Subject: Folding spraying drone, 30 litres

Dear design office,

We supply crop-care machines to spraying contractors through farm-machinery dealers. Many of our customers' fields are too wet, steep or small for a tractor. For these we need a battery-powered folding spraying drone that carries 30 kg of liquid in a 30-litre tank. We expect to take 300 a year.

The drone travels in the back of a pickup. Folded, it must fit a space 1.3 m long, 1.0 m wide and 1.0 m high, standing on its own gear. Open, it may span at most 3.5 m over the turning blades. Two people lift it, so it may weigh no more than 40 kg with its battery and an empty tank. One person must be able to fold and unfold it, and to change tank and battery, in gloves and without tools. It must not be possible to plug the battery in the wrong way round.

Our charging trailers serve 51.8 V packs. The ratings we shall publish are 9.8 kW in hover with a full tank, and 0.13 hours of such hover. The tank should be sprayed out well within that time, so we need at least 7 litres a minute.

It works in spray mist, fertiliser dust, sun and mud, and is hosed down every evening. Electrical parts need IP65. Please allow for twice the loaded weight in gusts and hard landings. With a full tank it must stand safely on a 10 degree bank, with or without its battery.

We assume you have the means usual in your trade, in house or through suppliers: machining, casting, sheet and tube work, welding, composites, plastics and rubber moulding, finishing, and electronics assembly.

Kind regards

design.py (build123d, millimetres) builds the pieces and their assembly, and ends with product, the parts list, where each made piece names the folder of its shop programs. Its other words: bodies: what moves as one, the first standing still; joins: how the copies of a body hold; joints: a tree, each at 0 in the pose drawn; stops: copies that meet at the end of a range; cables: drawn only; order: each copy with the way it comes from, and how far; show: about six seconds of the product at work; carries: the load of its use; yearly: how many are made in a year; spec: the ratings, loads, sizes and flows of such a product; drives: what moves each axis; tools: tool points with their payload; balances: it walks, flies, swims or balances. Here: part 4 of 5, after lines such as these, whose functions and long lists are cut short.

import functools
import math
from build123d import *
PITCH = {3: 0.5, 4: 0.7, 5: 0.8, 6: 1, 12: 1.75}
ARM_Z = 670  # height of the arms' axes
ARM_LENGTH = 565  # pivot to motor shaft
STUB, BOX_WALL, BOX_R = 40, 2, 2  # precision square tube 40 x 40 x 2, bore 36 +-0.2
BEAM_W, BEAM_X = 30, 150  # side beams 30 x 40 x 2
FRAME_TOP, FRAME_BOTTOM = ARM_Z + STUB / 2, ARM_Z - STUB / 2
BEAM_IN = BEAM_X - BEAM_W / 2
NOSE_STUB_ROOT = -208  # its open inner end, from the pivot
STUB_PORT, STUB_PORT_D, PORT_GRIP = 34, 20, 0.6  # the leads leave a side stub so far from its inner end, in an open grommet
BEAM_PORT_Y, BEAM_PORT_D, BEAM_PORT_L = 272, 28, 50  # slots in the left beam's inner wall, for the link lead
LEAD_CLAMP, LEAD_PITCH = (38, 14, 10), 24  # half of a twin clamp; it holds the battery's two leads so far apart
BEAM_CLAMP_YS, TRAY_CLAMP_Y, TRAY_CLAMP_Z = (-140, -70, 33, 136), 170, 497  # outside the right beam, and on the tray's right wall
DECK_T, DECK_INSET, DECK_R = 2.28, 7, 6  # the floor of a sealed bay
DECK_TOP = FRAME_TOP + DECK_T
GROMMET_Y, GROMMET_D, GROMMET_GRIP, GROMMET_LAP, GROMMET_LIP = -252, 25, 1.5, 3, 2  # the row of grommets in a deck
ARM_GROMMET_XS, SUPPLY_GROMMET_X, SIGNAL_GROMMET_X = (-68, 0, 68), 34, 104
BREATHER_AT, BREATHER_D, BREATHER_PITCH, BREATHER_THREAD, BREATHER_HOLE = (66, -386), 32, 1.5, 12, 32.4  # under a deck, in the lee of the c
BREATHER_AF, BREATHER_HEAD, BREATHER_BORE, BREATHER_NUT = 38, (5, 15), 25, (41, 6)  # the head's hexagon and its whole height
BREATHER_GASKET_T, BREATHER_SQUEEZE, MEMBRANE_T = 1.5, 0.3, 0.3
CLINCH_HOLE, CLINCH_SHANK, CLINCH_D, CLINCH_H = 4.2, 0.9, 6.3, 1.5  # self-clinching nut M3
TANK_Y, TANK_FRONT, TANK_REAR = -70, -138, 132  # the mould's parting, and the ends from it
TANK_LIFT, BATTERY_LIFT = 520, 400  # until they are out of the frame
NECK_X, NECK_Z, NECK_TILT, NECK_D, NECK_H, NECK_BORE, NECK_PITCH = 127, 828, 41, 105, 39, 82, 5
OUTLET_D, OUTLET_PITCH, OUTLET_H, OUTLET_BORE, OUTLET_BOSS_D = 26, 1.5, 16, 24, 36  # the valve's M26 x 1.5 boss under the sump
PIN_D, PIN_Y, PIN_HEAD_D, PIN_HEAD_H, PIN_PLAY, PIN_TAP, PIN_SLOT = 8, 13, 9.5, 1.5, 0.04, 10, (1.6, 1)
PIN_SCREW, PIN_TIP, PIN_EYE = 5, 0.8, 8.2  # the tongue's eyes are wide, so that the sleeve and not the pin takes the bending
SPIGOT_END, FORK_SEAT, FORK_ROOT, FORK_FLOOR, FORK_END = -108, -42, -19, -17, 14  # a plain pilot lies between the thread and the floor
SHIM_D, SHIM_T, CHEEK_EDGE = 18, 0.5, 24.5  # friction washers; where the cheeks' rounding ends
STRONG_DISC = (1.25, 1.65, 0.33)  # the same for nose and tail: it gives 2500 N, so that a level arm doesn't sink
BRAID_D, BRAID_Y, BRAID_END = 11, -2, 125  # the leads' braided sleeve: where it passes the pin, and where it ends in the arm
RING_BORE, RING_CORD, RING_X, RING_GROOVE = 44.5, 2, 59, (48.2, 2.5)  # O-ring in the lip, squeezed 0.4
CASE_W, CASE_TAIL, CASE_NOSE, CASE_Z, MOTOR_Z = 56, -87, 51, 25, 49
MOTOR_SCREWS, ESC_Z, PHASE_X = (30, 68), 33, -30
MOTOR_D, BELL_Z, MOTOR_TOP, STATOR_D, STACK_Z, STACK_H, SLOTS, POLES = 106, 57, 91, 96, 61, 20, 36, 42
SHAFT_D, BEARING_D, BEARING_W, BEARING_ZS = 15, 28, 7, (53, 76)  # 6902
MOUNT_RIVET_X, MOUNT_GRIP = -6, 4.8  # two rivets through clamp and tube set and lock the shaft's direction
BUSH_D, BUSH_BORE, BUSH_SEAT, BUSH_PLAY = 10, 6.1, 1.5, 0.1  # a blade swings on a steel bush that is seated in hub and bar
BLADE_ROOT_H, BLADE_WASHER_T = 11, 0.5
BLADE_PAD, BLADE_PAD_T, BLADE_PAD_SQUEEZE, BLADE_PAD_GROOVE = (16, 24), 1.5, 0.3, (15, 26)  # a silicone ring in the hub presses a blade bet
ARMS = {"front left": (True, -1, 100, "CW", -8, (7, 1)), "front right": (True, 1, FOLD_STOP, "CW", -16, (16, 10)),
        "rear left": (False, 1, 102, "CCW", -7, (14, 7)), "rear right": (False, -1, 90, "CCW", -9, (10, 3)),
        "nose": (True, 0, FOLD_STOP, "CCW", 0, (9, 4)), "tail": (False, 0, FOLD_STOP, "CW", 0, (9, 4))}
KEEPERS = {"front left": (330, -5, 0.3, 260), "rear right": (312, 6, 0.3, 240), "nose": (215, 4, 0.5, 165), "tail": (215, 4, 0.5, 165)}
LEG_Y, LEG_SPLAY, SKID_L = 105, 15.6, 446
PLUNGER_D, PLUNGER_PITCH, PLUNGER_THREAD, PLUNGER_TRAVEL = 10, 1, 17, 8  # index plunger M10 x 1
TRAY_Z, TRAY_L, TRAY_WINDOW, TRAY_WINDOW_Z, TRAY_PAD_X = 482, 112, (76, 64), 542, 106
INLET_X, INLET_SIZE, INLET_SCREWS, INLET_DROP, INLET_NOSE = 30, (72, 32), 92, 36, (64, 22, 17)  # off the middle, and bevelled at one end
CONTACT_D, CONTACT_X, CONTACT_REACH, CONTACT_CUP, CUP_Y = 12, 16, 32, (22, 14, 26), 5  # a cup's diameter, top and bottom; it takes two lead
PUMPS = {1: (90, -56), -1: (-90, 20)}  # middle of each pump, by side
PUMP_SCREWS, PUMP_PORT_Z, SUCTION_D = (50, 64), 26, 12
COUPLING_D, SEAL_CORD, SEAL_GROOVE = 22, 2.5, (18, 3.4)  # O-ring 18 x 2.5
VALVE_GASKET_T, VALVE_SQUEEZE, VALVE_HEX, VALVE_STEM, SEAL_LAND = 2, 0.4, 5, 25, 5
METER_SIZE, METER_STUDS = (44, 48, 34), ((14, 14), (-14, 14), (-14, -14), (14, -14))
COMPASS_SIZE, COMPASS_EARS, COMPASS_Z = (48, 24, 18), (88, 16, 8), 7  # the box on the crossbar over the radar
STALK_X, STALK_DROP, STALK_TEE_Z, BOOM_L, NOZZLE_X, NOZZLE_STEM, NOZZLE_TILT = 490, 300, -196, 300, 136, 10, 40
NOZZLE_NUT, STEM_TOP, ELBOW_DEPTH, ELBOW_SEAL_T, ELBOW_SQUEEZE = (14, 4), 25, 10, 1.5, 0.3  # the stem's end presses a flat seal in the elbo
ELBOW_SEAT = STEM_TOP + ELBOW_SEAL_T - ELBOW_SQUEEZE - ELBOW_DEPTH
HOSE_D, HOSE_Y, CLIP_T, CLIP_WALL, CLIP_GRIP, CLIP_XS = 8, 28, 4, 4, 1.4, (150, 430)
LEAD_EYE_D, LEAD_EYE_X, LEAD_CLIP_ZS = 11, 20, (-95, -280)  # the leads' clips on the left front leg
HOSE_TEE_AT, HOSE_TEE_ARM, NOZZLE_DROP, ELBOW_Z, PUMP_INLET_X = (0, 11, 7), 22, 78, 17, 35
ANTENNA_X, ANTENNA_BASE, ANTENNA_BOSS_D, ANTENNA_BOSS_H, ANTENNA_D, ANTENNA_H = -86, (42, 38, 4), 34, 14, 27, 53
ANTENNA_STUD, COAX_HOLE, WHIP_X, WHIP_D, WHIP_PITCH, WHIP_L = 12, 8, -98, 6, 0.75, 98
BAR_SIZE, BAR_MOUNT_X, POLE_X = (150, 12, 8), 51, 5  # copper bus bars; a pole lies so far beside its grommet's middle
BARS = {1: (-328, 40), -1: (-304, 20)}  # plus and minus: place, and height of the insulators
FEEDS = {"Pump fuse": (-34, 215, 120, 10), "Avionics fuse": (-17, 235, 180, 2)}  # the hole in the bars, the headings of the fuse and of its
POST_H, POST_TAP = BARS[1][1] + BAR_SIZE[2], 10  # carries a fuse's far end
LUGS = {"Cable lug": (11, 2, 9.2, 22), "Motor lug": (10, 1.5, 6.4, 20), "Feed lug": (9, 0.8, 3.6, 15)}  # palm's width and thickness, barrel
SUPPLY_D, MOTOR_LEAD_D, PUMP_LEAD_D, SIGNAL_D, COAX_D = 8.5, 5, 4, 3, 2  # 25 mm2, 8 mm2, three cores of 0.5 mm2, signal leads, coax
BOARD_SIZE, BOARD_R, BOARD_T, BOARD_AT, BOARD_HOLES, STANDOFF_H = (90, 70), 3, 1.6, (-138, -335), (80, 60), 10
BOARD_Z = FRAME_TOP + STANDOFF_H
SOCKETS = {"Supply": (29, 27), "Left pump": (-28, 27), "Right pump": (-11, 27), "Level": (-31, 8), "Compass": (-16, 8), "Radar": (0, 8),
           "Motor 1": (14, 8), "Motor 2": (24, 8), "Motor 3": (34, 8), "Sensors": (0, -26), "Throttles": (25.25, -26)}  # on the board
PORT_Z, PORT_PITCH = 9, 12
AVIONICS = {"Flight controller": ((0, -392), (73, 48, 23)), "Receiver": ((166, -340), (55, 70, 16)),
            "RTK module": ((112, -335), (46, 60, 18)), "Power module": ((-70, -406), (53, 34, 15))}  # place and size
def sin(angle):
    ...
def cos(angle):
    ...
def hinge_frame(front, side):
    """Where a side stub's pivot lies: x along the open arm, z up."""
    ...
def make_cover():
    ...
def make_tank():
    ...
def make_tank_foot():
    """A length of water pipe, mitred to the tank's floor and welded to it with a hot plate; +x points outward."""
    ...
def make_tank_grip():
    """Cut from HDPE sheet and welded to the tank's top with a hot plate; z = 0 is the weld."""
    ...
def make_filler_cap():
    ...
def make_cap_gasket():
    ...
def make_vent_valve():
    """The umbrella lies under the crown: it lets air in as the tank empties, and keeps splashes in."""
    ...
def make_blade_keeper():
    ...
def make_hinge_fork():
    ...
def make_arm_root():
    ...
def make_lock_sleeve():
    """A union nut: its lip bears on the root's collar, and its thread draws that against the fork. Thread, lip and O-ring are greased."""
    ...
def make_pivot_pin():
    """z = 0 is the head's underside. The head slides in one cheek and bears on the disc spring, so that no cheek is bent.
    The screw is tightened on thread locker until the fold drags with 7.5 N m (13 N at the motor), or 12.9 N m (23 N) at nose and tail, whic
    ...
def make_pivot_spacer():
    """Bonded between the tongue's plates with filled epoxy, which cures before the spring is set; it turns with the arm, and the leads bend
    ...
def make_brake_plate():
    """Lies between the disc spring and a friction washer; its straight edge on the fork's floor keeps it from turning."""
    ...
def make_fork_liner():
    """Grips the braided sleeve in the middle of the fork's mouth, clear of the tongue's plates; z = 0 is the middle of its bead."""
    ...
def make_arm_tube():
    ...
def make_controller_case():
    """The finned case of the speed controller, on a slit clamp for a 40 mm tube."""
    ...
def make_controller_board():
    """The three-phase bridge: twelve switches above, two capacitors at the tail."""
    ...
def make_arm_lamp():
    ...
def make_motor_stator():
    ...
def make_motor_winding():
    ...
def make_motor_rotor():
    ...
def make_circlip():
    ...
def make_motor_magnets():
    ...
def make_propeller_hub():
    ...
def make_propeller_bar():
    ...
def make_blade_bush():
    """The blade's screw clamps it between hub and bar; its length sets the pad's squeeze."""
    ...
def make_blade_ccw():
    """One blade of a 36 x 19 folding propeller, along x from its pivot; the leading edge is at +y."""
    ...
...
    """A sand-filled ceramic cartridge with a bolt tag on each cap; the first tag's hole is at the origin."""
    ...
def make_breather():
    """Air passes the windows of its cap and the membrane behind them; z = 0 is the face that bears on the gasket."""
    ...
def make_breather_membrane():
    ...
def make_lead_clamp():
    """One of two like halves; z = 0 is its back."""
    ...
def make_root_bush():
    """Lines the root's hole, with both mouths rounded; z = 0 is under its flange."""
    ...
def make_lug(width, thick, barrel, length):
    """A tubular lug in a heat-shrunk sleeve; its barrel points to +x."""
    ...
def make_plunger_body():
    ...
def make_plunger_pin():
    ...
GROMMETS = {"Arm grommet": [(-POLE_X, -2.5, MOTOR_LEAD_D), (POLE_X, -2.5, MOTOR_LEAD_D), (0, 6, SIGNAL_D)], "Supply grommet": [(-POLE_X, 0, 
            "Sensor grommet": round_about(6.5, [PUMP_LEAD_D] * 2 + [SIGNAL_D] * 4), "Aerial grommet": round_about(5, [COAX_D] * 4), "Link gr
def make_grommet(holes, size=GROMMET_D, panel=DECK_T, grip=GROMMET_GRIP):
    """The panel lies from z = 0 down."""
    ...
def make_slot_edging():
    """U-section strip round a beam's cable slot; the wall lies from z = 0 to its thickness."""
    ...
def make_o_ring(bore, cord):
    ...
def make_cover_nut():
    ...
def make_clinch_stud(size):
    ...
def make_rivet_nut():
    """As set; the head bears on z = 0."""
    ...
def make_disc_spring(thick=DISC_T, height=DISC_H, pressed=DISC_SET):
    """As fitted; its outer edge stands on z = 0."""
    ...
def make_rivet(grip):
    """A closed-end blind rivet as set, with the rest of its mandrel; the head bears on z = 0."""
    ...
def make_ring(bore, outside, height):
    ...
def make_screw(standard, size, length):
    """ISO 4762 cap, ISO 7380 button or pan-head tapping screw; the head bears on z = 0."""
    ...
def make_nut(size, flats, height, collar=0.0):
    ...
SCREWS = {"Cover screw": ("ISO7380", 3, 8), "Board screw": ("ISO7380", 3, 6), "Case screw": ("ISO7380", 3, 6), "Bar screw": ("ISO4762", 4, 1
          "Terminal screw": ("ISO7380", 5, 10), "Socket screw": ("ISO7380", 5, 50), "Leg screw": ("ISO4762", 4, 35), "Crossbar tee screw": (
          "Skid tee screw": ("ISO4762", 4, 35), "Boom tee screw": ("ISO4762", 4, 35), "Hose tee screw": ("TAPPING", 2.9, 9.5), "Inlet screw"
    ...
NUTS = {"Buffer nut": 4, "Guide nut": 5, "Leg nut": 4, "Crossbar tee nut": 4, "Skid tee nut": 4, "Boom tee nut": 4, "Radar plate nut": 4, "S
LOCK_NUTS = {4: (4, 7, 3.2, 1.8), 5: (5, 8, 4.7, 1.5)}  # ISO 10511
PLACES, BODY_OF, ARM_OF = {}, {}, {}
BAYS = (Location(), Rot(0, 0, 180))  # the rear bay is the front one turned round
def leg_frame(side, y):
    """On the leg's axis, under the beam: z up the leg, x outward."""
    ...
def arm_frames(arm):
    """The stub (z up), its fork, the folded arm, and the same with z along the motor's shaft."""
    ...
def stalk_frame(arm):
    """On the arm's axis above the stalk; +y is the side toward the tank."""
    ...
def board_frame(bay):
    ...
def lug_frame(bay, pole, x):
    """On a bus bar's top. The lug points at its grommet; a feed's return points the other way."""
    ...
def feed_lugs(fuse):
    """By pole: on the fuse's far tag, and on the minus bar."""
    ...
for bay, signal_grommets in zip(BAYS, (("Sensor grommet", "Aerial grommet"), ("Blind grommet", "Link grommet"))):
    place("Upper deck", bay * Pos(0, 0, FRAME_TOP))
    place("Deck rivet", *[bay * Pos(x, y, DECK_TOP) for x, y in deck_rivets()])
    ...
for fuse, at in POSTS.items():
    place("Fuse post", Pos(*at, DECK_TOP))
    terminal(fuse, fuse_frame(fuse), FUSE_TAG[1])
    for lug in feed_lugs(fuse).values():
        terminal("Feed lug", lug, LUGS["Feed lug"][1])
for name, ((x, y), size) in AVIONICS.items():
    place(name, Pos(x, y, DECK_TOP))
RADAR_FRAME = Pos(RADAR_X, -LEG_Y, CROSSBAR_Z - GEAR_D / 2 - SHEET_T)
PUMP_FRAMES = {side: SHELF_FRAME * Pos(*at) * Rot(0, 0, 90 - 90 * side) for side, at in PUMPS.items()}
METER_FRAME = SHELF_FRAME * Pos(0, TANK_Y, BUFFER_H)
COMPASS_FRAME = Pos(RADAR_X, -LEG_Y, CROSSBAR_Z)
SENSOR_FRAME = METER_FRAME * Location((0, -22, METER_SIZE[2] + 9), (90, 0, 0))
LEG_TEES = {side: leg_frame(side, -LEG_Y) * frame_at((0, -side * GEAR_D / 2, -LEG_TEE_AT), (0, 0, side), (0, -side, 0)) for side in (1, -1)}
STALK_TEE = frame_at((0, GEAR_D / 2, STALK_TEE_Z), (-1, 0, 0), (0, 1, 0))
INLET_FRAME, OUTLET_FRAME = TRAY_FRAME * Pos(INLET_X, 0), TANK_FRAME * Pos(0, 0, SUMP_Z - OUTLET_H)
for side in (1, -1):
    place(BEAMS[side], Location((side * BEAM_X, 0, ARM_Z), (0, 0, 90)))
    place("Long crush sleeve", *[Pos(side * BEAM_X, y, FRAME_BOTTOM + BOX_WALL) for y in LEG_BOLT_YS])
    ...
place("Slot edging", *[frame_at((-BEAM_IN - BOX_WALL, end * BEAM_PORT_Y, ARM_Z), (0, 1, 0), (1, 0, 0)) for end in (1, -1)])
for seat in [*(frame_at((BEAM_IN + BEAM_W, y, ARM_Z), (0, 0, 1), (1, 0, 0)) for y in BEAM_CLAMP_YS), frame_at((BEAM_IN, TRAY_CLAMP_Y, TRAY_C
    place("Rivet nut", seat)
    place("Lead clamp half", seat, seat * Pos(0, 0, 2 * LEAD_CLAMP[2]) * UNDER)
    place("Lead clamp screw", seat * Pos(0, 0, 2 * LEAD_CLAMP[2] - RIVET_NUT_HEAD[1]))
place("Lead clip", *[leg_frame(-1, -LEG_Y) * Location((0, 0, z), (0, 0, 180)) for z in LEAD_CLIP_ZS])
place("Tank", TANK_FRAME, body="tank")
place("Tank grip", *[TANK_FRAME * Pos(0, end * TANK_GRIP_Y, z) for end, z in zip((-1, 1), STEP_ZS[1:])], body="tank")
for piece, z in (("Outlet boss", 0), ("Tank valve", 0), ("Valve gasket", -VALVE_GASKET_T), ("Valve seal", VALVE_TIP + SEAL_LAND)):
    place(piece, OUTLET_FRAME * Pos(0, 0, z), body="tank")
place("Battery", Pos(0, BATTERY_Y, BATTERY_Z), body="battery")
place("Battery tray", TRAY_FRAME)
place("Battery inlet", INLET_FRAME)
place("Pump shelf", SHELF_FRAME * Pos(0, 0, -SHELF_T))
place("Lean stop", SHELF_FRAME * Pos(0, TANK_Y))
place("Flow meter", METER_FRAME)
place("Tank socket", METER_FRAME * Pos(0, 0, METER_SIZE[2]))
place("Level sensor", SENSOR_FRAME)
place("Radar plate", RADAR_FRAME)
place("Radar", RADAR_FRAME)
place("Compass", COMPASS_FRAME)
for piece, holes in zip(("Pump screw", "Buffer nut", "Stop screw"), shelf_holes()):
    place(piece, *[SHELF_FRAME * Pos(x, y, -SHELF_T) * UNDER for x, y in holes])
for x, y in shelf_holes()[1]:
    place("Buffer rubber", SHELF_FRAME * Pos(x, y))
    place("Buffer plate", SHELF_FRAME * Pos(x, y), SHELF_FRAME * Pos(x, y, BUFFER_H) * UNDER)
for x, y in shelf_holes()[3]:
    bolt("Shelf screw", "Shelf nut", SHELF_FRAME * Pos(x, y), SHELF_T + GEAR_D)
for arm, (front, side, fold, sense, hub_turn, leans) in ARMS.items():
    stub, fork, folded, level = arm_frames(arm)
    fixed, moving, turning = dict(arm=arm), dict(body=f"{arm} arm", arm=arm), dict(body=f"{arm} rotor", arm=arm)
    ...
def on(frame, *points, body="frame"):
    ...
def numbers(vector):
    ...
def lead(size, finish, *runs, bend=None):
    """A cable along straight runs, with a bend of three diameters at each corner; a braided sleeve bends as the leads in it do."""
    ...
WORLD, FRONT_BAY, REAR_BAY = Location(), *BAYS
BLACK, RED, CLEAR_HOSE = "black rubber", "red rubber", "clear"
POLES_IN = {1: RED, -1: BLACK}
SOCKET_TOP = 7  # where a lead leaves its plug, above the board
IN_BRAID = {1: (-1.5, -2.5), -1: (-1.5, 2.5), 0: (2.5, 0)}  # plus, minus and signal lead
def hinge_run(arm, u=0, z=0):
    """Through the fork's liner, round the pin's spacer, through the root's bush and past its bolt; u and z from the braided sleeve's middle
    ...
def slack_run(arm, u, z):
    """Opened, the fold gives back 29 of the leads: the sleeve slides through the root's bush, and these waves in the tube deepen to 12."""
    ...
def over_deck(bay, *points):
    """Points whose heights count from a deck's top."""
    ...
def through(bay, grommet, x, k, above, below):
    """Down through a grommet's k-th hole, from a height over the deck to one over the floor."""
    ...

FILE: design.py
def from_socket(bay, socket, height):
    """Out of a board's socket, up to a height over the deck."""
    x, y = SOCKETS[socket]
    return on(board_frame(bay), (x, y, SOCKET_TOP), (x, y, DECK_TOP + height - BOARD_Z - BOARD_T))


def from_lug(frame, piece):
    """The end of a lug's barrel, and its height over the deck."""
    *_, barrel, length = LUGS[piece]
    end = on(frame, (length, 0, barrel / 2))
    return end, end[0][1].Z - DECK_TOP

def out_of_stub(arm, u, y, z):
    """From outside the stub to the line at y and z in it: through a side stub's grommet, u from its middle, or through the open end."""
    front, side = ARMS[arm][:2]
    x = STUB_ROOTS["front" if front else "rear"] + STUB_PORT + u
    return on(arm_frames(arm)[1], *([(x, STUB + 5, z), (x, y, z)] if side else [(NOSE_STUB_ROOT - 8, y, z)]))


def motor_leads(arm):
    front, side = ARMS[arm][:2]
    bay, body, x, motor = BAYS[not front], f"{arm} arm", ARM_GROMMET_XS[side + 1], arm_frames(arm)[3] * Pos(ARM_LENGTH, 0)
    leads = [lead(BRAID_D, "black plastic", hinge_run(arm), bend=PIN_Y - BRAID_Y - 1)]
    for k, (pole, finish) in enumerate(POLES_IN.items()):
        z, (lug, height) = -4.5 * pole, from_lug(lug_frame(bay, pole, x), "Motor lug")
        inside = out_of_stub(arm, 0, -3, z)
        leads.append(lead(MOTOR_LEAD_D, finish, lug, through(bay, "Arm grommet", x, k, height, inside[0][1].Z), inside, hinge_run(arm, *IN_BRAID[pole]), slack_run(arm, *IN_BRAID[pole]),
                          on(motor, (-100, z, -5), (38, z, -5), (38, z, ESC_Z), body=body)))
    inside, lane = out_of_stub(arm, 4.5, 3, 0), 18 + 4 * side
    leads.append(lead(SIGNAL_D, BLACK, from_socket(bay, f"Motor {side + 2}", 42 + 4 * side), over_deck(bay, (-86, -288, 42 + 4 * side), (-90, GROMMET_Y + 6, lane)),
                      through(bay, "Arm grommet", x, 2, lane, inside[0][1].Z), inside,
                      hinge_run(arm, *IN_BRAID[0]), slack_run(arm, *IN_BRAID[0]), on(motor, (-100, 0, 5), (32, 0, 5), (32, 0, ESC_Z), body=body)))
    leads.append(lead(6, BLACK, on(motor, (PHASE_X, 0, ESC_Z + 1.6), (PHASE_X, 0, BELL_Z), body=body)))
    leads.append(lead(2, BLACK, on(motor, (44, 0, ESC_Z), (44, 0, 8), (CASE_NOSE, 0, 8), body=body)))
    return leads


def supply_leads():
    """Each bay has its own pair from the inlet. The front one lies in the open, clamped along the right beam and down the tray's wall."""
    leads, beam, wall = [], BEAM_IN + BEAM_W + LEAD_CLAMP[2], BEAM_IN + LEAD_CLAMP[2]
    for k, (pole, finish) in enumerate(POLES_IN.items()):
        cup = lambda end, low: on(INLET_FRAME, (pole * CONTACT_X, end * CUP_Y, low - TRAY_Z), (pole * CONTACT_X, end * CUP_Y, -CONTACT_CUP[2]))
        lug, height = from_lug(lug_frame(REAR_BAY, pole, SUPPLY_GROMMET_X), "Cable lug")
        low = TRAY_Z - INLET_DROP - 28
        leads.append(lead(SUPPLY_D, finish, lug, through(REAR_BAY, "Supply grommet", SUPPLY_GROMMET_X, k, height, low), cup(1, low)))
        lug, height = from_lug(lug_frame(FRONT_BAY, pole, SUPPLY_GROMMET_X), "Cable lug")
        apart, under, low = pole * LEAD_PITCH / 2, FRAME_BOTTOM - 52 - 6 * pole, low - 14
        front, rear, z, y = BEAM_CLAMP_YS[0] - 47 + apart, BEAM_CLAMP_YS[-1] + 47 - apart, ARM_Z - apart, TRAY_CLAMP_Y - apart
        leads.append(lead(SUPPLY_D, finish, lug, through(FRONT_BAY, "Supply grommet", SUPPLY_GROMMET_X, k, height, under),
                          on(WORLD, (BEAM_X, GROMMET_Y, under), (beam, front, under), (beam, front, z), (beam, rear, z), (beam, rear, 596), (wall, y, TRAY_CLAMP_Z + 30), (wall, y, low)), cup(-1, low)))
    return leads


def feed_leads():
    """One fuse feeds the front board and its pumps, the other only the power module; each has its own return."""
    leads, deck = [], functools.partial(over_deck, WORLD)
    for pole, finish in POLES_IN.items():
        lug, height = from_lug(feed_lugs("Pump fuse")[pole], "Feed lug")
        socket = on(board_frame(FRONT_BAY) * Pos(*SOCKETS["Supply"]), (-2 * pole, 0, height + DECK_TOP - BOARD_Z - BOARD_T), (-2 * pole, 0, SOCKET_TOP))
        way = [] if pole > 0 else deck((FEEDS["Pump fuse"][0] + POLE_X, -343, height), (-88, -343, height))
        leads.append(lead(SIGNAL_D, finish, lug, way, socket))
        lug, height = from_lug(feed_lugs("Avionics fuse")[pole], "Feed lug")
        (x, y), size = AVIONICS["Power module"]
        x, y = x - 2 * pole, y + size[1] / 2
        way = deck((-84, POSTS["Avionics fuse"][1], height), (-84, -378, 28), (x, y + 22, PORT_Z)) if pole > 0 else deck((FEEDS["Avionics fuse"][0] + POLE_X, -352, height), (x, -352, height), (x, y + 14, PORT_Z))
        leads.append(lead(SIGNAL_D, finish, lug, way, deck((x, y, PORT_Z))))
    return leads


def port(module, k, end, out=0):
    """A module's k-th socket (-1, 0, 1) at its front (-1) or rear (1), and a point so far out from it."""
    (x, y), size = AVIONICS[module]
    return over_deck(WORLD, *[(x + k * PORT_PITCH, y + end * (size[1] / 2 + reach), PORT_Z) for reach in (0, out)])


def down_the_leg(k, socket, height):
    """The k-th of the five leads from the front board to pumps and sensors, through the clips on the left front leg."""
    u, v = cos(72 * k), sin(72 * k)
    eye = (-LEAD_EYE_X - 3.5 * u, -3.5 * v)
    return (from_socket(FRONT_BAY, socket, height) + through(FRONT_BAY, "Sensor grommet", -SIGNAL_GROMMET_X, k, height, FRAME_BOTTOM - 26)
            + on(WORLD, (-BEAM_X + 3.5 * u, -215, FRAME_BOTTOM - 46 + 3.5 * v)) + on(leg_frame(-1, -LEG_Y), (*eye, LEAD_CLIP_ZS[0] + 26), (*eye, LEAD_CLIP_ZS[1] - 14)))


def control_leads():
    lane, turn, fc, high, ahead = -BEAM_IN - 7, BEAM_PORT_Y + 2, "Flight controller", SHELF_Z + 76, -LEG_Y - 62
    deck = functools.partial(over_deck, WORLD)
    leads = [lead(SIGNAL_D, BLACK, port(fc, -1, 1, 21), deck((-92, -347, 18)), from_socket(FRONT_BAY, "Sensors", 36)[::-1]),
             lead(SIGNAL_D, BLACK, port(fc, 0, 1, 25), deck((-88, -343, 14), (-100, -343, 30)), from_socket(FRONT_BAY, "Throttles", 30)[::-1]),
             lead(SIGNAL_D, BLACK, port(fc, 1, 1, 29), deck((-87, -339, PORT_Z), (-87, -284, 13)), through(FRONT_BAY, "Sensor grommet", -SIGNAL_GROMMET_X, 5, 13, ARM_Z + 8),
                  on(WORLD, (lane, -turn, ARM_Z + 8), (lane, turn, ARM_Z + 8)), through(REAR_BAY, "Link grommet", SIGNAL_GROMMET_X, 0, 26, ARM_Z + 8)[::-1],
                  over_deck(REAR_BAY, (84, GROMMET_Y + 10, 26), (-94, GROMMET_Y + 10, 26), (-94, -290, 54)), from_socket(REAR_BAY, "Throttles", 54)[::-1]),
             lead(SIGNAL_D, BLACK, port(fc, 0, -1, 18), deck((64, -434, PORT_Z), (124, -386, PORT_Z)), port("Receiver", -1, -1, 11)[::-1]),
             lead(SIGNAL_D, BLACK, port(fc, 1, -1, 12), deck((60, -428, PORT_Z)), port("RTK module", -1, -1, 30)[::-1]),
             lead(SIGNAL_D, BLACK, port(fc, -1, -1, 18), port("Power module", 1, -1, 11)[::-1])]
    for k, (side, socket) in enumerate(((1, "Right pump"), (-1, "Left pump"))):
        x, y = PUMPS[side][0] - 30 * side, PUMPS[side][1]
        leads.append(lead(PUMP_LEAD_D, BLACK, down_the_leg(k, socket, 31), on(WORLD, (-170, ahead + 6 * k, high), (x, ahead + 6 * k, high), (x, y, high), (x, y, SHELF_Z + PUMP_PORT_Z + 23))))
    leads += [lead(SIGNAL_D, BLACK, down_the_leg(2, "Radar", 44), on(RADAR_FRAME, (-70, -30, 60), (-20, -45, 30), (-20, -45, 0))),
              lead(SIGNAL_D, BLACK, on(RADAR_FRAME, (0, -45, 0), (0, -45, 50)), on(METER_FRAME, (-12, -60, 12), (-12, -METER_SIZE[1] / 2, 12))),
              lead(SIGNAL_D, BLACK, down_the_leg(3, "Level", 36), on(RADAR_FRAME, (-64, -58, 76)), on(SENSOR_FRAME, (0, 0, 70), (0, 0, 30))),
              lead(SIGNAL_D, BLACK, down_the_leg(4, "Compass", 40), on(COMPASS_FRAME, (-66, -12, 36), (10, 0, 40), (10, 0, COMPASS_Z + COMPASS_SIZE[2])))]
    for n, (arm, side) in enumerate((("front right", 1), ("front left", -1))):  # both antennas reach the RTK module, both whips the receiver
        stub = hinge_frame(True, side)
        for m, (module, x, start, z) in enumerate((("RTK module", ANTENNA_X, STUB / 2 - BOX_WALL - 1, 9.5), ("Receiver", WHIP_X, 7 - STUB / 2, -6.5))):
            inside, under = out_of_stub(arm, -4.5, -9, 1.2 * side * (1 - 2 * m)), FRAME_BOTTOM + 2 + 3 * m
            crossing = on(WORLD, (-56, -274, under), (84, -274, under)) if side < 0 else []
            leads.append(lead(COAX_D, BLACK, on(stub, (x, 0, start), (x, 0, z), (SPIGOT_END - 8, 0, z), (SPIGOT_END - 20, 0, 1.6 * z), (SPIGOT_END - 45, -12 * side, 1.6 * z)), inside[::-1], crossing,
                              through(FRONT_BAY, "Aerial grommet", SIGNAL_GROMMET_X, 2 * n + m, PORT_Z + 3 * n, under if side < 0 else ARM_Z + 10)[::-1], port(module, n - 1, 1, 14)[::-1]))
    return leads


def hoses():
    z, inlets = SHELF_Z + PUMP_PORT_Z, {side: (PUMP_INLET_X, 39, PUMP_PORT_Z) for side in PUMPS}
    out_x, loop_y = PUMPS[1][0] + PUMP_INLET_X, PUMPS[1][1] + 81
    lines = [lead(SUCTION_D, CLEAR_HOSE, on(WORLD, (-METER_SIZE[0] / 2 - 14, TANK_Y, z), (-out_x, TANK_Y, z)), on(PUMP_FRAMES[-1], inlets[-1])),
             lead(SUCTION_D, CLEAR_HOSE, on(WORLD, (0, TANK_Y + METER_SIZE[1] / 2 + 14, z), (0, loop_y, z), (out_x, loop_y, z)), on(PUMP_FRAMES[1], inlets[1]))]
    mouth = lambda tee, k, out, **where: on(tee * TEE_MOUTHS[k], (0, 0, -HOSE_D), (0, 0, out), **where)
    for side in (1, -1):
        lines.append(lead(HOSE_D, CLEAR_HOSE, on(PUMP_FRAMES[side], (62, 0, PUMP_PORT_Z), (90, 0, PUMP_PORT_Z)), mouth(LEG_TEES[side], 2, 36)[::-1]))
    # from a leg's tee to the hinge: side, mouth, and the loop's corners
    loops = {"front right": (1, 1, [(296, -186, 280), (312, -250, 350), (325, -305, 435), (322, -345, 520)]),
             "rear left": (-1, 0, [(-250, -185, 255), (-185, -175, 335), (-178, 130, 470), (-250, 320, 560)]),
             "front left": (-1, 1, [(-205, -132, 470), (-225, -265, 530), (-256, -345, 555), (-296, -392, 585)]),
             "rear right": (1, 0, [(212, -132, 540), (208, 120, 555), (250, 320, 575)])}
    for arm, (side, k, corners) in loops.items():
        stub, fork, folded, level = arm_frames(arm)
        body, stalk, down = f"{arm} arm", stalk_frame(arm), -ARMS[arm][1]
        lines.append(lead(HOSE_D, CLEAR_HOSE, mouth(LEG_TEES[side], k, 28), on(WORLD, *corners), on(fork, (-8, PIN_Y, 62 * down)),
                          on(folded, (70, HOSE_Y + 14, 38 * down), (CLIP_XS[0] - 28, HOSE_Y, 0), (CLIP_XS[1] + 30, HOSE_Y, 0), body=body), mouth(stalk * STALK_TEE, 2, 50, body=body)[::-1]))
        for k, end in enumerate((-1, 1)):
            elbow = stalk * Pos(end * NOZZLE_X, 0, ELBOW_SEAT + ELBOW_Z - STALK_DROP)
            lines.append(lead(HOSE_D, CLEAR_HOSE, mouth(stalk * STALK_TEE, k, 30, body=body), on(elbow, (-end * (HOSE_TEE_ARM + 30), 0, 0), (-end * (HOSE_TEE_ARM - HOSE_D), 0, 0), body=body)))
    return lines


# ======== Order of assembly

UP, DOWN = (0, 0, 1), (0, 0, -1)
WELDING_ORDER = [("Front stub", "front right"), ("Rear stub", "rear right"), ("Nose stub", "nose"), ("Nose stub", "tail"), ("Front stub", "front left"), ("Rear stub", "rear left"), ("Left beam", None)]


def named(piece, arm=None, pick=slice(None)):
    """The copies of a piece on one arm, or with no arm those of the middle."""
    return [name for k in range(len(PLACES.get(piece, ()))) if ARM_OF[name := f"{piece}-{k + 1}"] == arm][pick]


def stands(copy):
    piece, k = copy.rsplit("-", 1)
    return PLACES[piece][int(k) - 1]


def along(frame, way):
    return numbers((frame * Pos(*way)).position - frame.position)


def fit(pieces, way=UP, travel=70, arm=None, pick=slice(None), world=False):
    """Steps that put each piece in from its own side way; copies that come the same way share a step."""
    steps = []
    for piece in pieces.split(", "):
        sides = {}
        for copy in named(piece, arm, pick):
            sides.setdefault(tuple(way if world else along(stands(copy), way)), []).append(copy)
        steps += [{"put": copies, "from": list(side), "travel": travel} for side, copies in sides.items()]
    return steps


def unit(copies, frame, way, travel=70):
    """The parts of one bought unit go in together."""
    return [{"put": copies, "from": along(frame, way), "travel": travel}]


def tee_steps(name, arm=None):
    """One half of each tee, the tube, the other half, the bolts."""
    halves, tube = f"{name} tee half", {"Boom": "Nozzle boom"}.get(name, name)
    ways = [along(stands(half), UP) for half in named(halves, arm)[::2]]
    tubes = [{"put": [copy], "from": ways[2 * k], "travel": 70} for k, copy in enumerate(named(tube, arm))]
    return fit(halves, arm=arm, pick=slice(1, None, 2), travel=40) + tubes + fit(halves, arm=arm, pick=slice(0, None, 2), travel=40) + fit(f"{name} tee screw, {name} tee nut", arm=arm, travel=45)


def hose_tee_steps(arm=None):
    steps = []
    for k, tee in enumerate(named("Hose tee", arm)):
        steps += unit([tee, *named("Tee collet", arm)[3 * k:3 * k + 3]], stands(tee), UP, 30)
    return steps + fit("Hose tee screw", arm=arm, travel=30)


def keeper_way(arm):
    """Off the blades' tips and sideways off the tube, in the keeper's own coordinates."""
    return Vector(KEEPERS[arm][2], 0, -1).normalized()


def arm_steps(arm):
    stub, fork, folded, level = arm_frames(arm)
    side, sense = ARMS[arm][1], ARMS[arm][3]
    here = functools.partial(fit, arm=arm)
    lower, upper = (unit([outer, inner], level, way, 50) for outer, inner, way in zip(named("Bearing outer ring", arm), named("Bearing inner ring", arm), (DOWN, UP)))
    # While the shaft is pressed in, a tube reaches through the empty lower seat and backs the upper bearing's inner ring.
    # The lower bearing follows under a sleeve that bears on both its rings, with the stator held by its foot and the rotor's pilot on the anvil.
    motor = [{"put": named("Motor stator", arm) + named("Motor winding", arm)}, *upper, *unit(named("Motor rotor", arm) + named("Motor magnets", arm), level, UP), *lower, *here("Circlip", DOWN, 20)]
    steps = [{"put": named("Arm root", arm)}, *here("Root bush", travel=100), *here("Pivot spacer", (0, 1, 0), 30), {"put": [f"@{arm} sleeve"], "from": along(folded, (1, 0, 0)), "travel": 100}, *here("Arm tube", (1, 0, 0)), *here("Root screw, Root nut"), *here("Pivot washer", travel=20),
             *here("Hose clip", UP, 460), *here("Stalk hanger", along(level, (1, 0, 0)), 130, world=True), *here("Hanger screw"),
             *unit([copy for piece in ("Controller case", "Controller board", "Arm lamp") for copy in named(piece, arm)], level, (1, 0, 0), 130), *here("Case screw, Clamp screw, Mount rivet", travel=30),
             {"put": [f"@{arm} motor"], "from": along(level, UP), "travel": 40}, *here("Motor screw", travel=30), *here("Propeller hub, Hub screw", travel=30)]
    if side:
        steps += [*here("Nozzle stalk", DOWN), *here("Stalk screw, Stalk nut", travel=45), *tee_steps("Boom", arm), *hose_tee_steps(arm), *here("Boom plug", travel=20)]
        for body, tip in zip(named("Nozzle body", arm), named("Nozzle tip", arm)):
            steps += unit([body, tip], level, DOWN, 50)
        steps += here("Nozzle nut", travel=30)
        for elbow, seal in zip(named("Nozzle elbow", arm), named("Elbow seal", arm)):
            steps += unit([elbow, seal], level, UP, 30)
    steps += [*here("Blade pad, Blade bush", travel=30), *here("Blade washer", travel=30, pick=slice(0, None, 2)), *(step for k in ((1, 0) if sense == "CW" else (0, 1)) for step in here(f"Blade {sense}", pick=slice(k, k + 1))),
              *here("Blade washer", travel=30, pick=slice(1, None, 2)), *here("Propeller bar, Blade screw", travel=40)]
    out = [150 * math.copysign(1, stub.position.X), 0, 0] if side else [0, 150 * math.copysign(1, stub.position.Y), 0]
    sleeve = [{"put": named("Lock sleeve", arm)}, *here("Sleeve ring", travel=20)]
    return [{"group": f"{arm} motor", "steps": motor}, {"group": f"{arm} sleeve", "steps": sleeve}, {"group": f"{arm} arm", "steps": steps}, {"put": [f"@{arm} arm"], "path": [along(fork, (3, 50, 0)), out]},
            *here("Brake plate, Disc spring, Strong disc spring", (1, 0, 0), 45), *here("Pivot pin, Pivot screw", travel=50)]


def order():
    every_arm = lambda pieces, *args: [step for arm in ARMS for step in fit(pieces, *args, arm=arm)]
    drawn = lambda pins: {pin: along(stands(pin), (0, 0, PLUNGER_TRAVEL)) for pin in named("Latch pin") if BODY_OF[pin].startswith(pins)}
    steps = [{"put": ["Right beam-1"]}] + [{"put": named(piece, arm), "from": list(UP), "travel": 70} for piece, arm in WELDING_ORDER]
    steps += fit("Long crush sleeve") + fit("Slot edging", travel=10) + every_arm("Grommet", UP, 10) + every_arm("Hinge fork", (1, 0, 0), 90) + every_arm("Fork screw", UP, 30) + every_arm("Fork liner", UP, 55)
    for k, deck in enumerate(named("Upper deck")):
        own = slice(4 * k, 4 * k + 4)
        breather = [*unit([named(piece)[k] for piece in ("Breather", "Breather membrane", "Breather gasket")], WORLD, DOWN, 20), *fit("Breather nut", travel=20, pick=slice(k, k + 1))]
        studs = [*fit("Standoff, Bar stud", DOWN, 20, pick=own), *fit("Post stud", DOWN, 20, pick=slice(2 * k, 2 * k + 2))]
        steps += [{"group": f"deck {k + 1}", "steps": [{"put": [deck]}, *fit("Cover nut", travel=10, pick=own), *studs, *breather]},
                  {"put": [f"@deck {k + 1}"], "from": list(UP), "travel": 70}]
    steps += fit("Deck rivet, Bay seal, Low insulator, High insulator, Fuse post, Bus bar, Bar screw, Distribution board, Board screw, Flight controller, Receiver, RTK module, Power module")
    steps += every_arm("Antenna base, Antenna screw, RTK antenna, Whip aerial", UP, 55)
    steps += fit("Leg socket", DOWN, world=True) + fit("Socket screw") + fit("Leg", DOWN) + fit("Leg screw, Leg nut", travel=45) + fit("Lead clip", DOWN, 580)
    steps += tee_steps("Crossbar") + tee_steps("Skid") + fit("Skid foot") + hose_tee_steps()
    meter = [{"put": ["Flow meter-1"]}, *fit("Tank socket, Level sensor", travel=30)]
    for k, rubber in enumerate(named("Buffer rubber")):
        meter += unit([rubber, *named("Buffer plate")[2 * k:2 * k + 2]], WORLD, DOWN, 30)
    steps += fit("Pump shelf, Shelf screw, Shelf nut, Pump, Pump screw, Lean stop, Stop screw", travel=45) + [{"group": "meter", "steps": meter}, {"put": ["@meter"], "from": list(UP), "travel": 45}] + fit("Buffer nut", travel=20)
    steps += fit("Radar plate", DOWN, 40) + fit("Compass", travel=40) + fit("Radar plate screw, Radar plate nut", travel=40) + fit("Radar", DOWN, 40) + fit("Radar screw", travel=20)
    steps += fit("Battery tray", travel=250) + unit(named("Battery inlet") + named("Inlet contact"), WORLD, DOWN) + fit("Inlet screw, Seat pad")
    steps += fit("Short crush sleeve", travel=40) + fit("Guide, Key guide", (1, 0, 0), 40) + fit("Guide screw, Guide nut") + fit("Latch nut", travel=20)
    for body, pin in zip(named("Latch body"), named("Latch pin")):
        steps += unit([body, pin], stands(body), UP, 30)
    steps += fit("Rivet nut", travel=20) + fit("Lead clamp half", travel=20, pick=slice(0, None, 2)) + fit("Lead clamp half", DOWN, 20, pick=slice(1, None, 2)) + fit("Lead clamp screw", travel=35)
    for arm in sorted(ARMS, key=lambda arm: -ARMS[arm][1]):  # the inner arms first
        steps += arm_steps(arm)
    # one by one, lugs and plugs pass an arm's bush, liner, stub and deck as they are; the battery's leads are only laid into their clamps. The grommets then go round the leads, and the covers on last
    steps += fit("Pump fuse, Avionics fuse, Feed lug, Motor lug, Cable lug, Terminal screw", travel=30) + fit(", ".join(GROMMETS), travel=10) + fit("Cover", travel=150) + fit("Cover screw", travel=20)
    tank = [{"put": ["Tank-1"]}, *fit("Outlet boss, Tank foot", DOWN, 30), *fit("Tank grip", travel=30), *unit(["Tank valve-1", "Valve gasket-1", "Valve seal-1"], WORLD, DOWN, 30)]
    for k, cap in enumerate(named("Filler cap")):
        steps.append({"group": BODY_OF[cap], "steps": [{"put": [cap]}, *fit("Cap gasket, Vent valve", DOWN, 40, pick=slice(k, k + 1))]})
        tank.append({"put": [f"@{BODY_OF[cap]}"], "from": along(stands(cap), UP), "travel": 40, "lead": NECK_PITCH, "at": numbers(stands(cap).position)})
    steps += [{"group": "tank", "steps": tank}, {"put": ["@tank"], "from": list(UP), "travel": TANK_LIFT, "aside": drawn("tank")},
              {"put": ["Battery-1"], "from": list(UP), "travel": BATTERY_LIFT, "aside": drawn("battery")}]
    for arm, (*_, travel) in KEEPERS.items():
        steps += fit("Blade keeper", keeper_way(arm), travel, arm)
    return steps


def copies(piece, shape):
    return [at * shape for at in PLACES[piece]]


if __name__ == "__main__":
    tee_half, cartridge = make_tee_half(), make_fuse()
    assembly = Compound(children=[
        *copies("Upper deck", make_upper_deck()),  # Upper deck
        *copies("Right beam", make_right_beam()),  # Right beam
        *copies("Left beam", make_left_beam()),  # Left beam
        *copies("Long crush sleeve", make_long_crush_sleeve()),  # Long crush sleeve
        *copies("Short crush sleeve", make_short_crush_sleeve()),  # Short crush sleeve
        *copies("Front stub", make_front_stub()),  # Front stub
        *copies("Rear stub", make_rear_stub()),  # Rear stub
        *copies("Nose stub", make_nose_stub()),  # Nose stub
        *copies("Cover", make_cover()),  # Cover
        *copies("Tank", make_tank()),  # Tank
        *copies("Tank foot", make_tank_foot()),  # Tank foot
        *copies("Tank grip", make_tank_grip()),  # Tank grip
        *copies("Filler cap", make_filler_cap()),  # Filler cap
        *copies("Cap gasket", make_cap_gasket()),  # Cap gasket
        *copies("Hinge fork", make_hinge_fork()),  # Hinge fork
        *copies("Arm root", make_arm_root()),  # Arm root
        *copies("Lock sleeve", make_lock_sleeve()),  # Lock sleeve
        *copies("Pivot pin", make_pivot_pin()),  # Pivot pin
        *copies("Pivot spacer", make_pivot_spacer()),  # Pivot spacer
        *copies("Brake plate", make_brake_plate()),  # Brake plate
        *copies("Fork liner", make_fork_liner()),  # Fork liner
        *copies("Blade keeper", make_blade_keeper()),  # Blade keeper
        *copies("Leg socket", make_leg_socket()),  # Leg socket
        *copies("Leg", make_leg()),  # Leg
        *copies("Skid", make_skid()),  # Skid
        *copies("Crossbar", make_crossbar()),  # Crossbar
        *copies("Skid foot", make_skid_foot()),  # Skid foot
        *copies("Guide", make_guide()),  # Guide
        *copies("Key guide", make_key_guide()),  # Key guide
        *copies("Battery tray", make_battery_tray()),  # Battery tray
        *copies("Seat pad", make_seat_pad()),  # Seat pad
        *copies("Pump shelf", make_pump_shelf()),  # Pump shelf
        *copies("Radar plate", make_radar_plate()),  # Radar plate
        *copies("Antenna base", make_antenna_base()),  # Antenna base
        *copies("Distribution board", make_distribution_board()),  # Distribution board
        *copies("Bus bar", make_bus_bar()),  # Bus bar
        *copies("Stalk hanger", make_stalk_hanger()),  # Stalk hanger
        *copies("Nozzle stalk", make_nozzle_stalk()),  # Nozzle stalk
        *copies("Nozzle boom", make_nozzle_boom()),  # Nozzle boom
        *copies("Hose clip", make_hose_clip()),  # Hose clip
        *copies("Lead clip", make_lead_clip()),  # Lead clip
        *copies("Crossbar tee half", tee_half),  # Crossbar tee half
        *copies("Skid tee half", tee_half),  # Skid tee half
        *copies("Boom tee half", tee_half),  # Boom tee half
        *copies("Arm tube", make_arm_tube()),  # Arm tube
        *copies("Controller case", make_controller_case()),  # Controller case
        *copies("Case screw", make_screw(*SCREWS["Case screw"])),  # Case screw
        *copies("Controller board", make_controller_board()),  # Controller board
        *copies("Arm lamp", make_arm_lamp()),  # Arm lamp
        *copies("Motor stator", make_motor_stator()),  # Motor stator
        *copies("Motor winding", make_motor_winding()),  # Motor winding
        *copies("Motor rotor", make_motor_rotor()),  # Motor rotor
        *copies("Motor magnets", make_motor_magnets()),  # Motor magnets
        *copies("Propeller hub", make_propeller_hub()),  # Propeller hub
        *copies("Propeller bar", make_propeller_bar()),  # Propeller bar
        *copies("Blade bush", make_blade_bush()),  # Blade bush
        *copies("Blade CW", make_blade_cw()),  # Blade CW
        *copies("Blade CCW", make_blade_ccw()),  # Blade CCW
        *copies("Battery", make_battery()),  # Battery
        *copies("Battery inlet", make_battery_inlet()),  # Battery inlet
        *copies("Inlet contact", make_inlet_contact()),  # Inlet contact
        *copies("Pump", make_pump()),  # Pump
        *copies("Flow meter", make_flow_meter()),  # Flow meter
        *copies("Buffer plate", make_buffer_plate()),  # Buffer plate
        *copies("Buffer rubber", make_buffer_rubber()),  # Buffer rubber
        *copies("Lean stop", make_lean_stop()),  # Lean stop
        *copies("Tank socket", make_tank_socket()),  # Tank socket
        *copies("Tank valve", make_tank_valve()),  # Tank valve
        *copies("Outlet boss", make_outlet_boss()),  # Outlet boss
        *copies("Valve gasket", make_ring(OUTLET_D, OUTLET_BOSS_D, VALVE_GASKET_T)),  # Valve gasket
        *copies("Level sensor", make_level_sensor()),  # Level sensor
        *copies("Vent valve", make_vent_valve()),  # Vent valve
        *copies("Hose tee", make_hose_tee()),  # Hose tee

        *copies("Nozzle body", make_nozzle_body()),  # Nozzle body
        *copies("Nozzle tip", make_nozzle_tip()),  # Nozzle tip
        *copies("Nozzle elbow", make_nozzle_elbow()),  # Nozzle elbow
        *copies("Elbow seal", make_ring(NOZZLE_STEM / 2, NOZZLE_STEM, ELBOW_SEAL_T)),  # Elbow seal
        *copies("Nozzle nut", make_nut(NOZZLE_STEM, *NOZZLE_NUT)),  # Nozzle nut
        *copies("Boom plug", make_boom_plug()),  # Boom plug
        *copies("Radar", make_radar()),  # Radar
        *copies("Compass", make_compass()),  # Compass
        *copies("RTK antenna", make_rtk_antenna()),  # RTK antenna
        *copies("Whip aerial", make_whip_aerial()),  # Whip aerial
        *copies("Cable lug", make_lug(*LUGS["Cable lug"])),  # Cable lug
        *copies("Motor lug", make_lug(*LUGS["Motor lug"])),  # Motor lug
        *copies("Feed lug", make_lug(*LUGS["Feed lug"])),  # Feed lug
        *copies("High insulator", make_insulator(BARS[1][1])),  # High insulator
        *copies("Low insulator", make_insulator(BARS[-1][1])),  # Low insulator
        *copies("Bar stud", make_clinch_stud(4)),  # Bar stud
        *copies("Post stud", make_clinch_stud(5)),  # Post stud
        *copies("Fuse post", make_insulator(POST_H, 5, POST_TAP)),  # Fuse post
        *copies("Pump fuse", cartridge),  # Pump fuse
        *copies("Avionics fuse", cartridge),  # Avionics fuse
        *copies("Breather", make_breather()),  # Breather
        *copies("Breather membrane", make_breather_membrane()),  # Breather membrane
        *copies("Breather gasket", make_ring(BREATHER_D, BREATHER_AF, BREATHER_GASKET_T)),  # Breather gasket
        *copies("Breather nut", make_nut(BREATHER_D, *BREATHER_NUT)),  # Breather nut
        *copies("Lead clamp half", make_lead_clamp()),  # Lead clamp half
        *copies("Rivet nut", make_rivet_nut()),  # Rivet nut
        *copies("Root bush", make_root_bush()),  # Root bush
        *copies("Bay seal", make_bay_seal()),  # Bay seal
        *copies("Deck rivet", make_rivet(DECK_T + BOX_WALL)),  # Deck rivet
        *copies("Mount rivet", make_rivet(MOUNT_GRIP)),  # Mount rivet
        *copies("Grommet", make_grommet([(0, 0, STUB_PORT_D - 5)], STUB_PORT_D, BOX_WALL, PORT_GRIP)),  # Grommet
        *copies("Arm grommet", make_grommet(GROMMETS["Arm grommet"])),  # Arm grommet
        *copies("Supply grommet", make_grommet(GROMMETS["Supply grommet"])),  # Supply grommet
        *copies("Sensor grommet", make_grommet(GROMMETS["Sensor grommet"])),  # Sensor grommet
        *copies("Aerial grommet", make_grommet(GROMMETS["Aerial grommet"])),  # Aerial grommet
        *copies("Link grommet", make_grommet(GROMMETS["Link grommet"])),  # Link grommet
        *copies("Blind grommet", make_grommet(GROMMETS["Blind grommet"])),  # Blind grommet
        *copies("Tee collet", make_tee_collet()),  # Tee collet
        *copies("Circlip", make_circlip()),  # Circlip
        *copies("Slot edging", make_slot_edging()),  # Slot edging
        *copies("Cover nut", make_cover_nut()),  # Cover nut
        *copies("Flight controller", make_module(AVIONICS["Flight controller"][1])),  # Flight controller
        *copies("Receiver", make_module(AVIONICS["Receiver"][1])),  # Receiver
        *copies("RTK module", make_module(AVIONICS["RTK module"][1])),  # RTK module
        *copies("Power module", make_module(AVIONICS["Power module"][1])),  # Power module
        *copies("Latch body", make_plunger_body()),  # Latch body
        *copies("Latch pin", make_plunger_pin()),  # Latch pin
        *copies("Latch nut", make_nut(PLUNGER_D, 16, 5)),  # Latch nut
        *copies("Standoff", make_ring(3, CLINCH_HOLE, STANDOFF_H)),  # Standoff
        *copies("Bearing inner ring", make_ring(SHAFT_D, 19.2, BEARING_W)),  # Bearing inner ring
        *copies("Bearing outer ring", make_ring(19.3, BEARING_D, BEARING_W)),  # Bearing outer ring
        *copies("Valve seal", make_o_ring(SEAL_GROOVE[0], SEAL_CORD)),  # Valve seal
        *copies("Sleeve ring", make_o_ring(RING_BORE, RING_CORD)),  # Sleeve ring
        *copies("Pivot washer", make_ring(PIN_EYE, SHIM_D, SHIM_T)),  # Pivot washer
        *copies("Disc spring", make_disc_spring()),  # Disc spring
        *copies("Strong disc spring", make_disc_spring(*STRONG_DISC)),  # Strong disc spring
        *copies("Blade washer", make_ring(BUSH_D + BUSH_PLAY, 26, BLADE_WASHER_T)),  # Blade washer
        *copies("Blade pad", make_ring(*BLADE_PAD, BLADE_PAD_T)),  # Blade pad
        *copies("Cover screw", make_screw(*SCREWS["Cover screw"])),  # Cover screw
        *copies("Board screw", make_screw(*SCREWS["Board screw"])),  # Board screw
        *copies("Bar screw", make_screw(*SCREWS["Bar screw"])),  # Bar screw
        *copies("Terminal screw", make_screw(*SCREWS["Terminal screw"])),  # Terminal screw
        *copies("Socket screw", make_screw(*SCREWS["Socket screw"])),  # Socket screw
        *copies("Leg screw", make_screw(*SCREWS["Leg screw"])),  # Leg screw
        *copies("Crossbar tee screw", make_screw(*SCREWS["Crossbar tee screw"])),  # Crossbar tee screw
        *copies("Skid tee screw", make_screw(*SCREWS["Skid tee screw"])),  # Skid tee screw
        *copies("Boom tee screw", make_screw(*SCREWS["Boom tee screw"])),  # Boom tee screw
        *copies("Hose tee screw", make_screw(*SCREWS["Hose tee screw"])),  # Hose tee screw
        *copies("Inlet screw", make_screw(*SCREWS["Inlet screw"])),  # Inlet screw
        *copies("Radar plate screw", make_screw(*SCREWS["Radar plate screw"])),  # Radar plate screw
        *copies("Radar screw", make_screw(*SCREWS["Radar screw"])),  # Radar screw
        *copies("Guide screw", make_screw(*SCREWS["Guide screw"])),  # Guide screw
        *copies("Pump screw", make_screw(*SCREWS["Pump screw"])),  # Pump screw
        *copies("Shelf screw", make_screw(*SCREWS["Shelf screw"])),  # Shelf screw
        *copies("Stop screw", make_screw(*SCREWS["Stop screw"])),  # Stop screw
        *copies("Lead clamp screw", make_screw(*SCREWS["Lead clamp screw"])),  # Lead clamp screw
        *copies("Fork screw", make_screw(*SCREWS["Fork screw"])),  # Fork screw
        *copies("Pivot screw", make_screw(*SCREWS["Pivot screw"])),  # Pivot screw
        *copies("Antenna screw", make_screw(*SCREWS["Antenna screw"])),  # Antenna screw
        *copies("Root screw", make_screw(*SCREWS["Root screw"])),  # Root screw
        *copies("Clamp screw", make_screw(*SCREWS["Clamp screw"])),  # Clamp screw
        *copies("Motor screw", make_screw(*SCREWS["Motor screw"])),  # Motor screw
        *copies("Hub screw", make_screw(*SCREWS["Hub screw"])),  # Hub screw
        *copies("Blade screw", make_screw(*SCREWS["Blade screw"])),  # Blade screw
        *copies("Hanger screw", make_screw(*SCREWS["Hanger screw"])),  # Hanger screw
        *copies("Stalk screw", make_screw(*SCREWS["Stalk screw"])),  # Stalk screw
        *copies("Leg nut", make_nut(*LOCK_NUTS[NUTS["Leg nut"]])),  # Leg nut
        *copies("Crossbar tee nut", make_nut(*LOCK_NUTS[NUTS["Crossbar tee nut"]])),  # Crossbar tee nut
        *copies("Skid tee nut", make_nut(*LOCK_NUTS[NUTS["Skid tee nut"]])),  # Skid tee nut
        *copies("Boom tee nut", make_nut(*LOCK_NUTS[NUTS["Boom tee nut"]])),  # Boom tee nut
        *copies("Radar plate nut", make_nut(*LOCK_NUTS[NUTS["Radar plate nut"]])),  # Radar plate nut
        *copies("Guide nut", make_nut(*LOCK_NUTS[NUTS["Guide nut"]])),  # Guide nut
        *copies("Buffer nut", make_nut(*LOCK_NUTS[NUTS["Buffer nut"]])),  # Buffer nut
        *copies("Shelf nut", make_nut(*LOCK_NUTS[NUTS["Shelf nut"]])),  # Shelf nut
        *copies("Root nut", make_nut(*LOCK_NUTS[NUTS["Root nut"]])),  # Root nut
        *copies("Stalk nut", make_nut(*LOCK_NUTS[NUTS["Stalk nut"]])),  # Stalk nut
    ])


# ======== The product

def thread(male, size, pitch, start, end):
    return {"male": male, "d": size, "pitch": pitch, "from": list(start), "to": list(end)}


def tapped(size, places, depth):
    """Tapped holes that run down -z from each place."""
    return [thread(False, size, PITCH[size], numbers(at.position), numbers((at * Pos(0, 0, -depth)).position)) for at in places]


def made(piece, material, finish, **more):
    folder = "tee_half" if piece.endswith("tee half") else piece.lower().replace(" ", "_")
    return {piece: {"folder": folder, "material": material, "finish": finish, **more}}


def bought(piece, name, material, finish, grams, **more):
    return {piece: {"bought": name, "material": material, "finish": finish, "grams": grams, **more}}


ALLOY, SHEET, ANODISED, PLASTIC = "aluminium 6061-T6", "aluminium 5052-H32", "#1d1e21 anodised aluminium", "#1d1e21 plastic"
CONTROLLER = "speed controller 14S 120 A, set to 90 A, field-oriented, potted, reporting its speed on the throttle line, with its mount for a 40 mm tube and green lamp"
MOTOR = "brushless motor 9620, outer rotor, 100 rpm a volt, 52 V, 60 A continuous, 5.5 kW at most"  # bought whole, with its bearings and circlip; the order builds it as its own maker does
INLET, VALVE = "blind-mate battery socket 400 A, 800 A for 30 s, keyed, potted, spark-suppressed", "dry-break coupling 22, screw-in plug M26x1.5 with poppet, gasket and seal"
ELBOW, BUFFER = "swivel push-in elbow for 8 mm hose, M10x1 female, with flat seal", "rubber buffer mount 15 x 15, chloroprene, two stainless studs M4 x 10"
BREATHER = "screw-in pressure-equalising vent M32x1.5 with ePTFE membrane and gasket, IP67, 16 L/min at 12 mbar"
PLUNGER, NOZZLE, HOSE_TEE = "index plunger M10x1, pin 5, travel 8, with rest position", "swivel nozzle with anti-drip valve and 110 degree flat-fan tip 025", "push-in tee for 8 mm hose, with screw lug"

pieces = {}
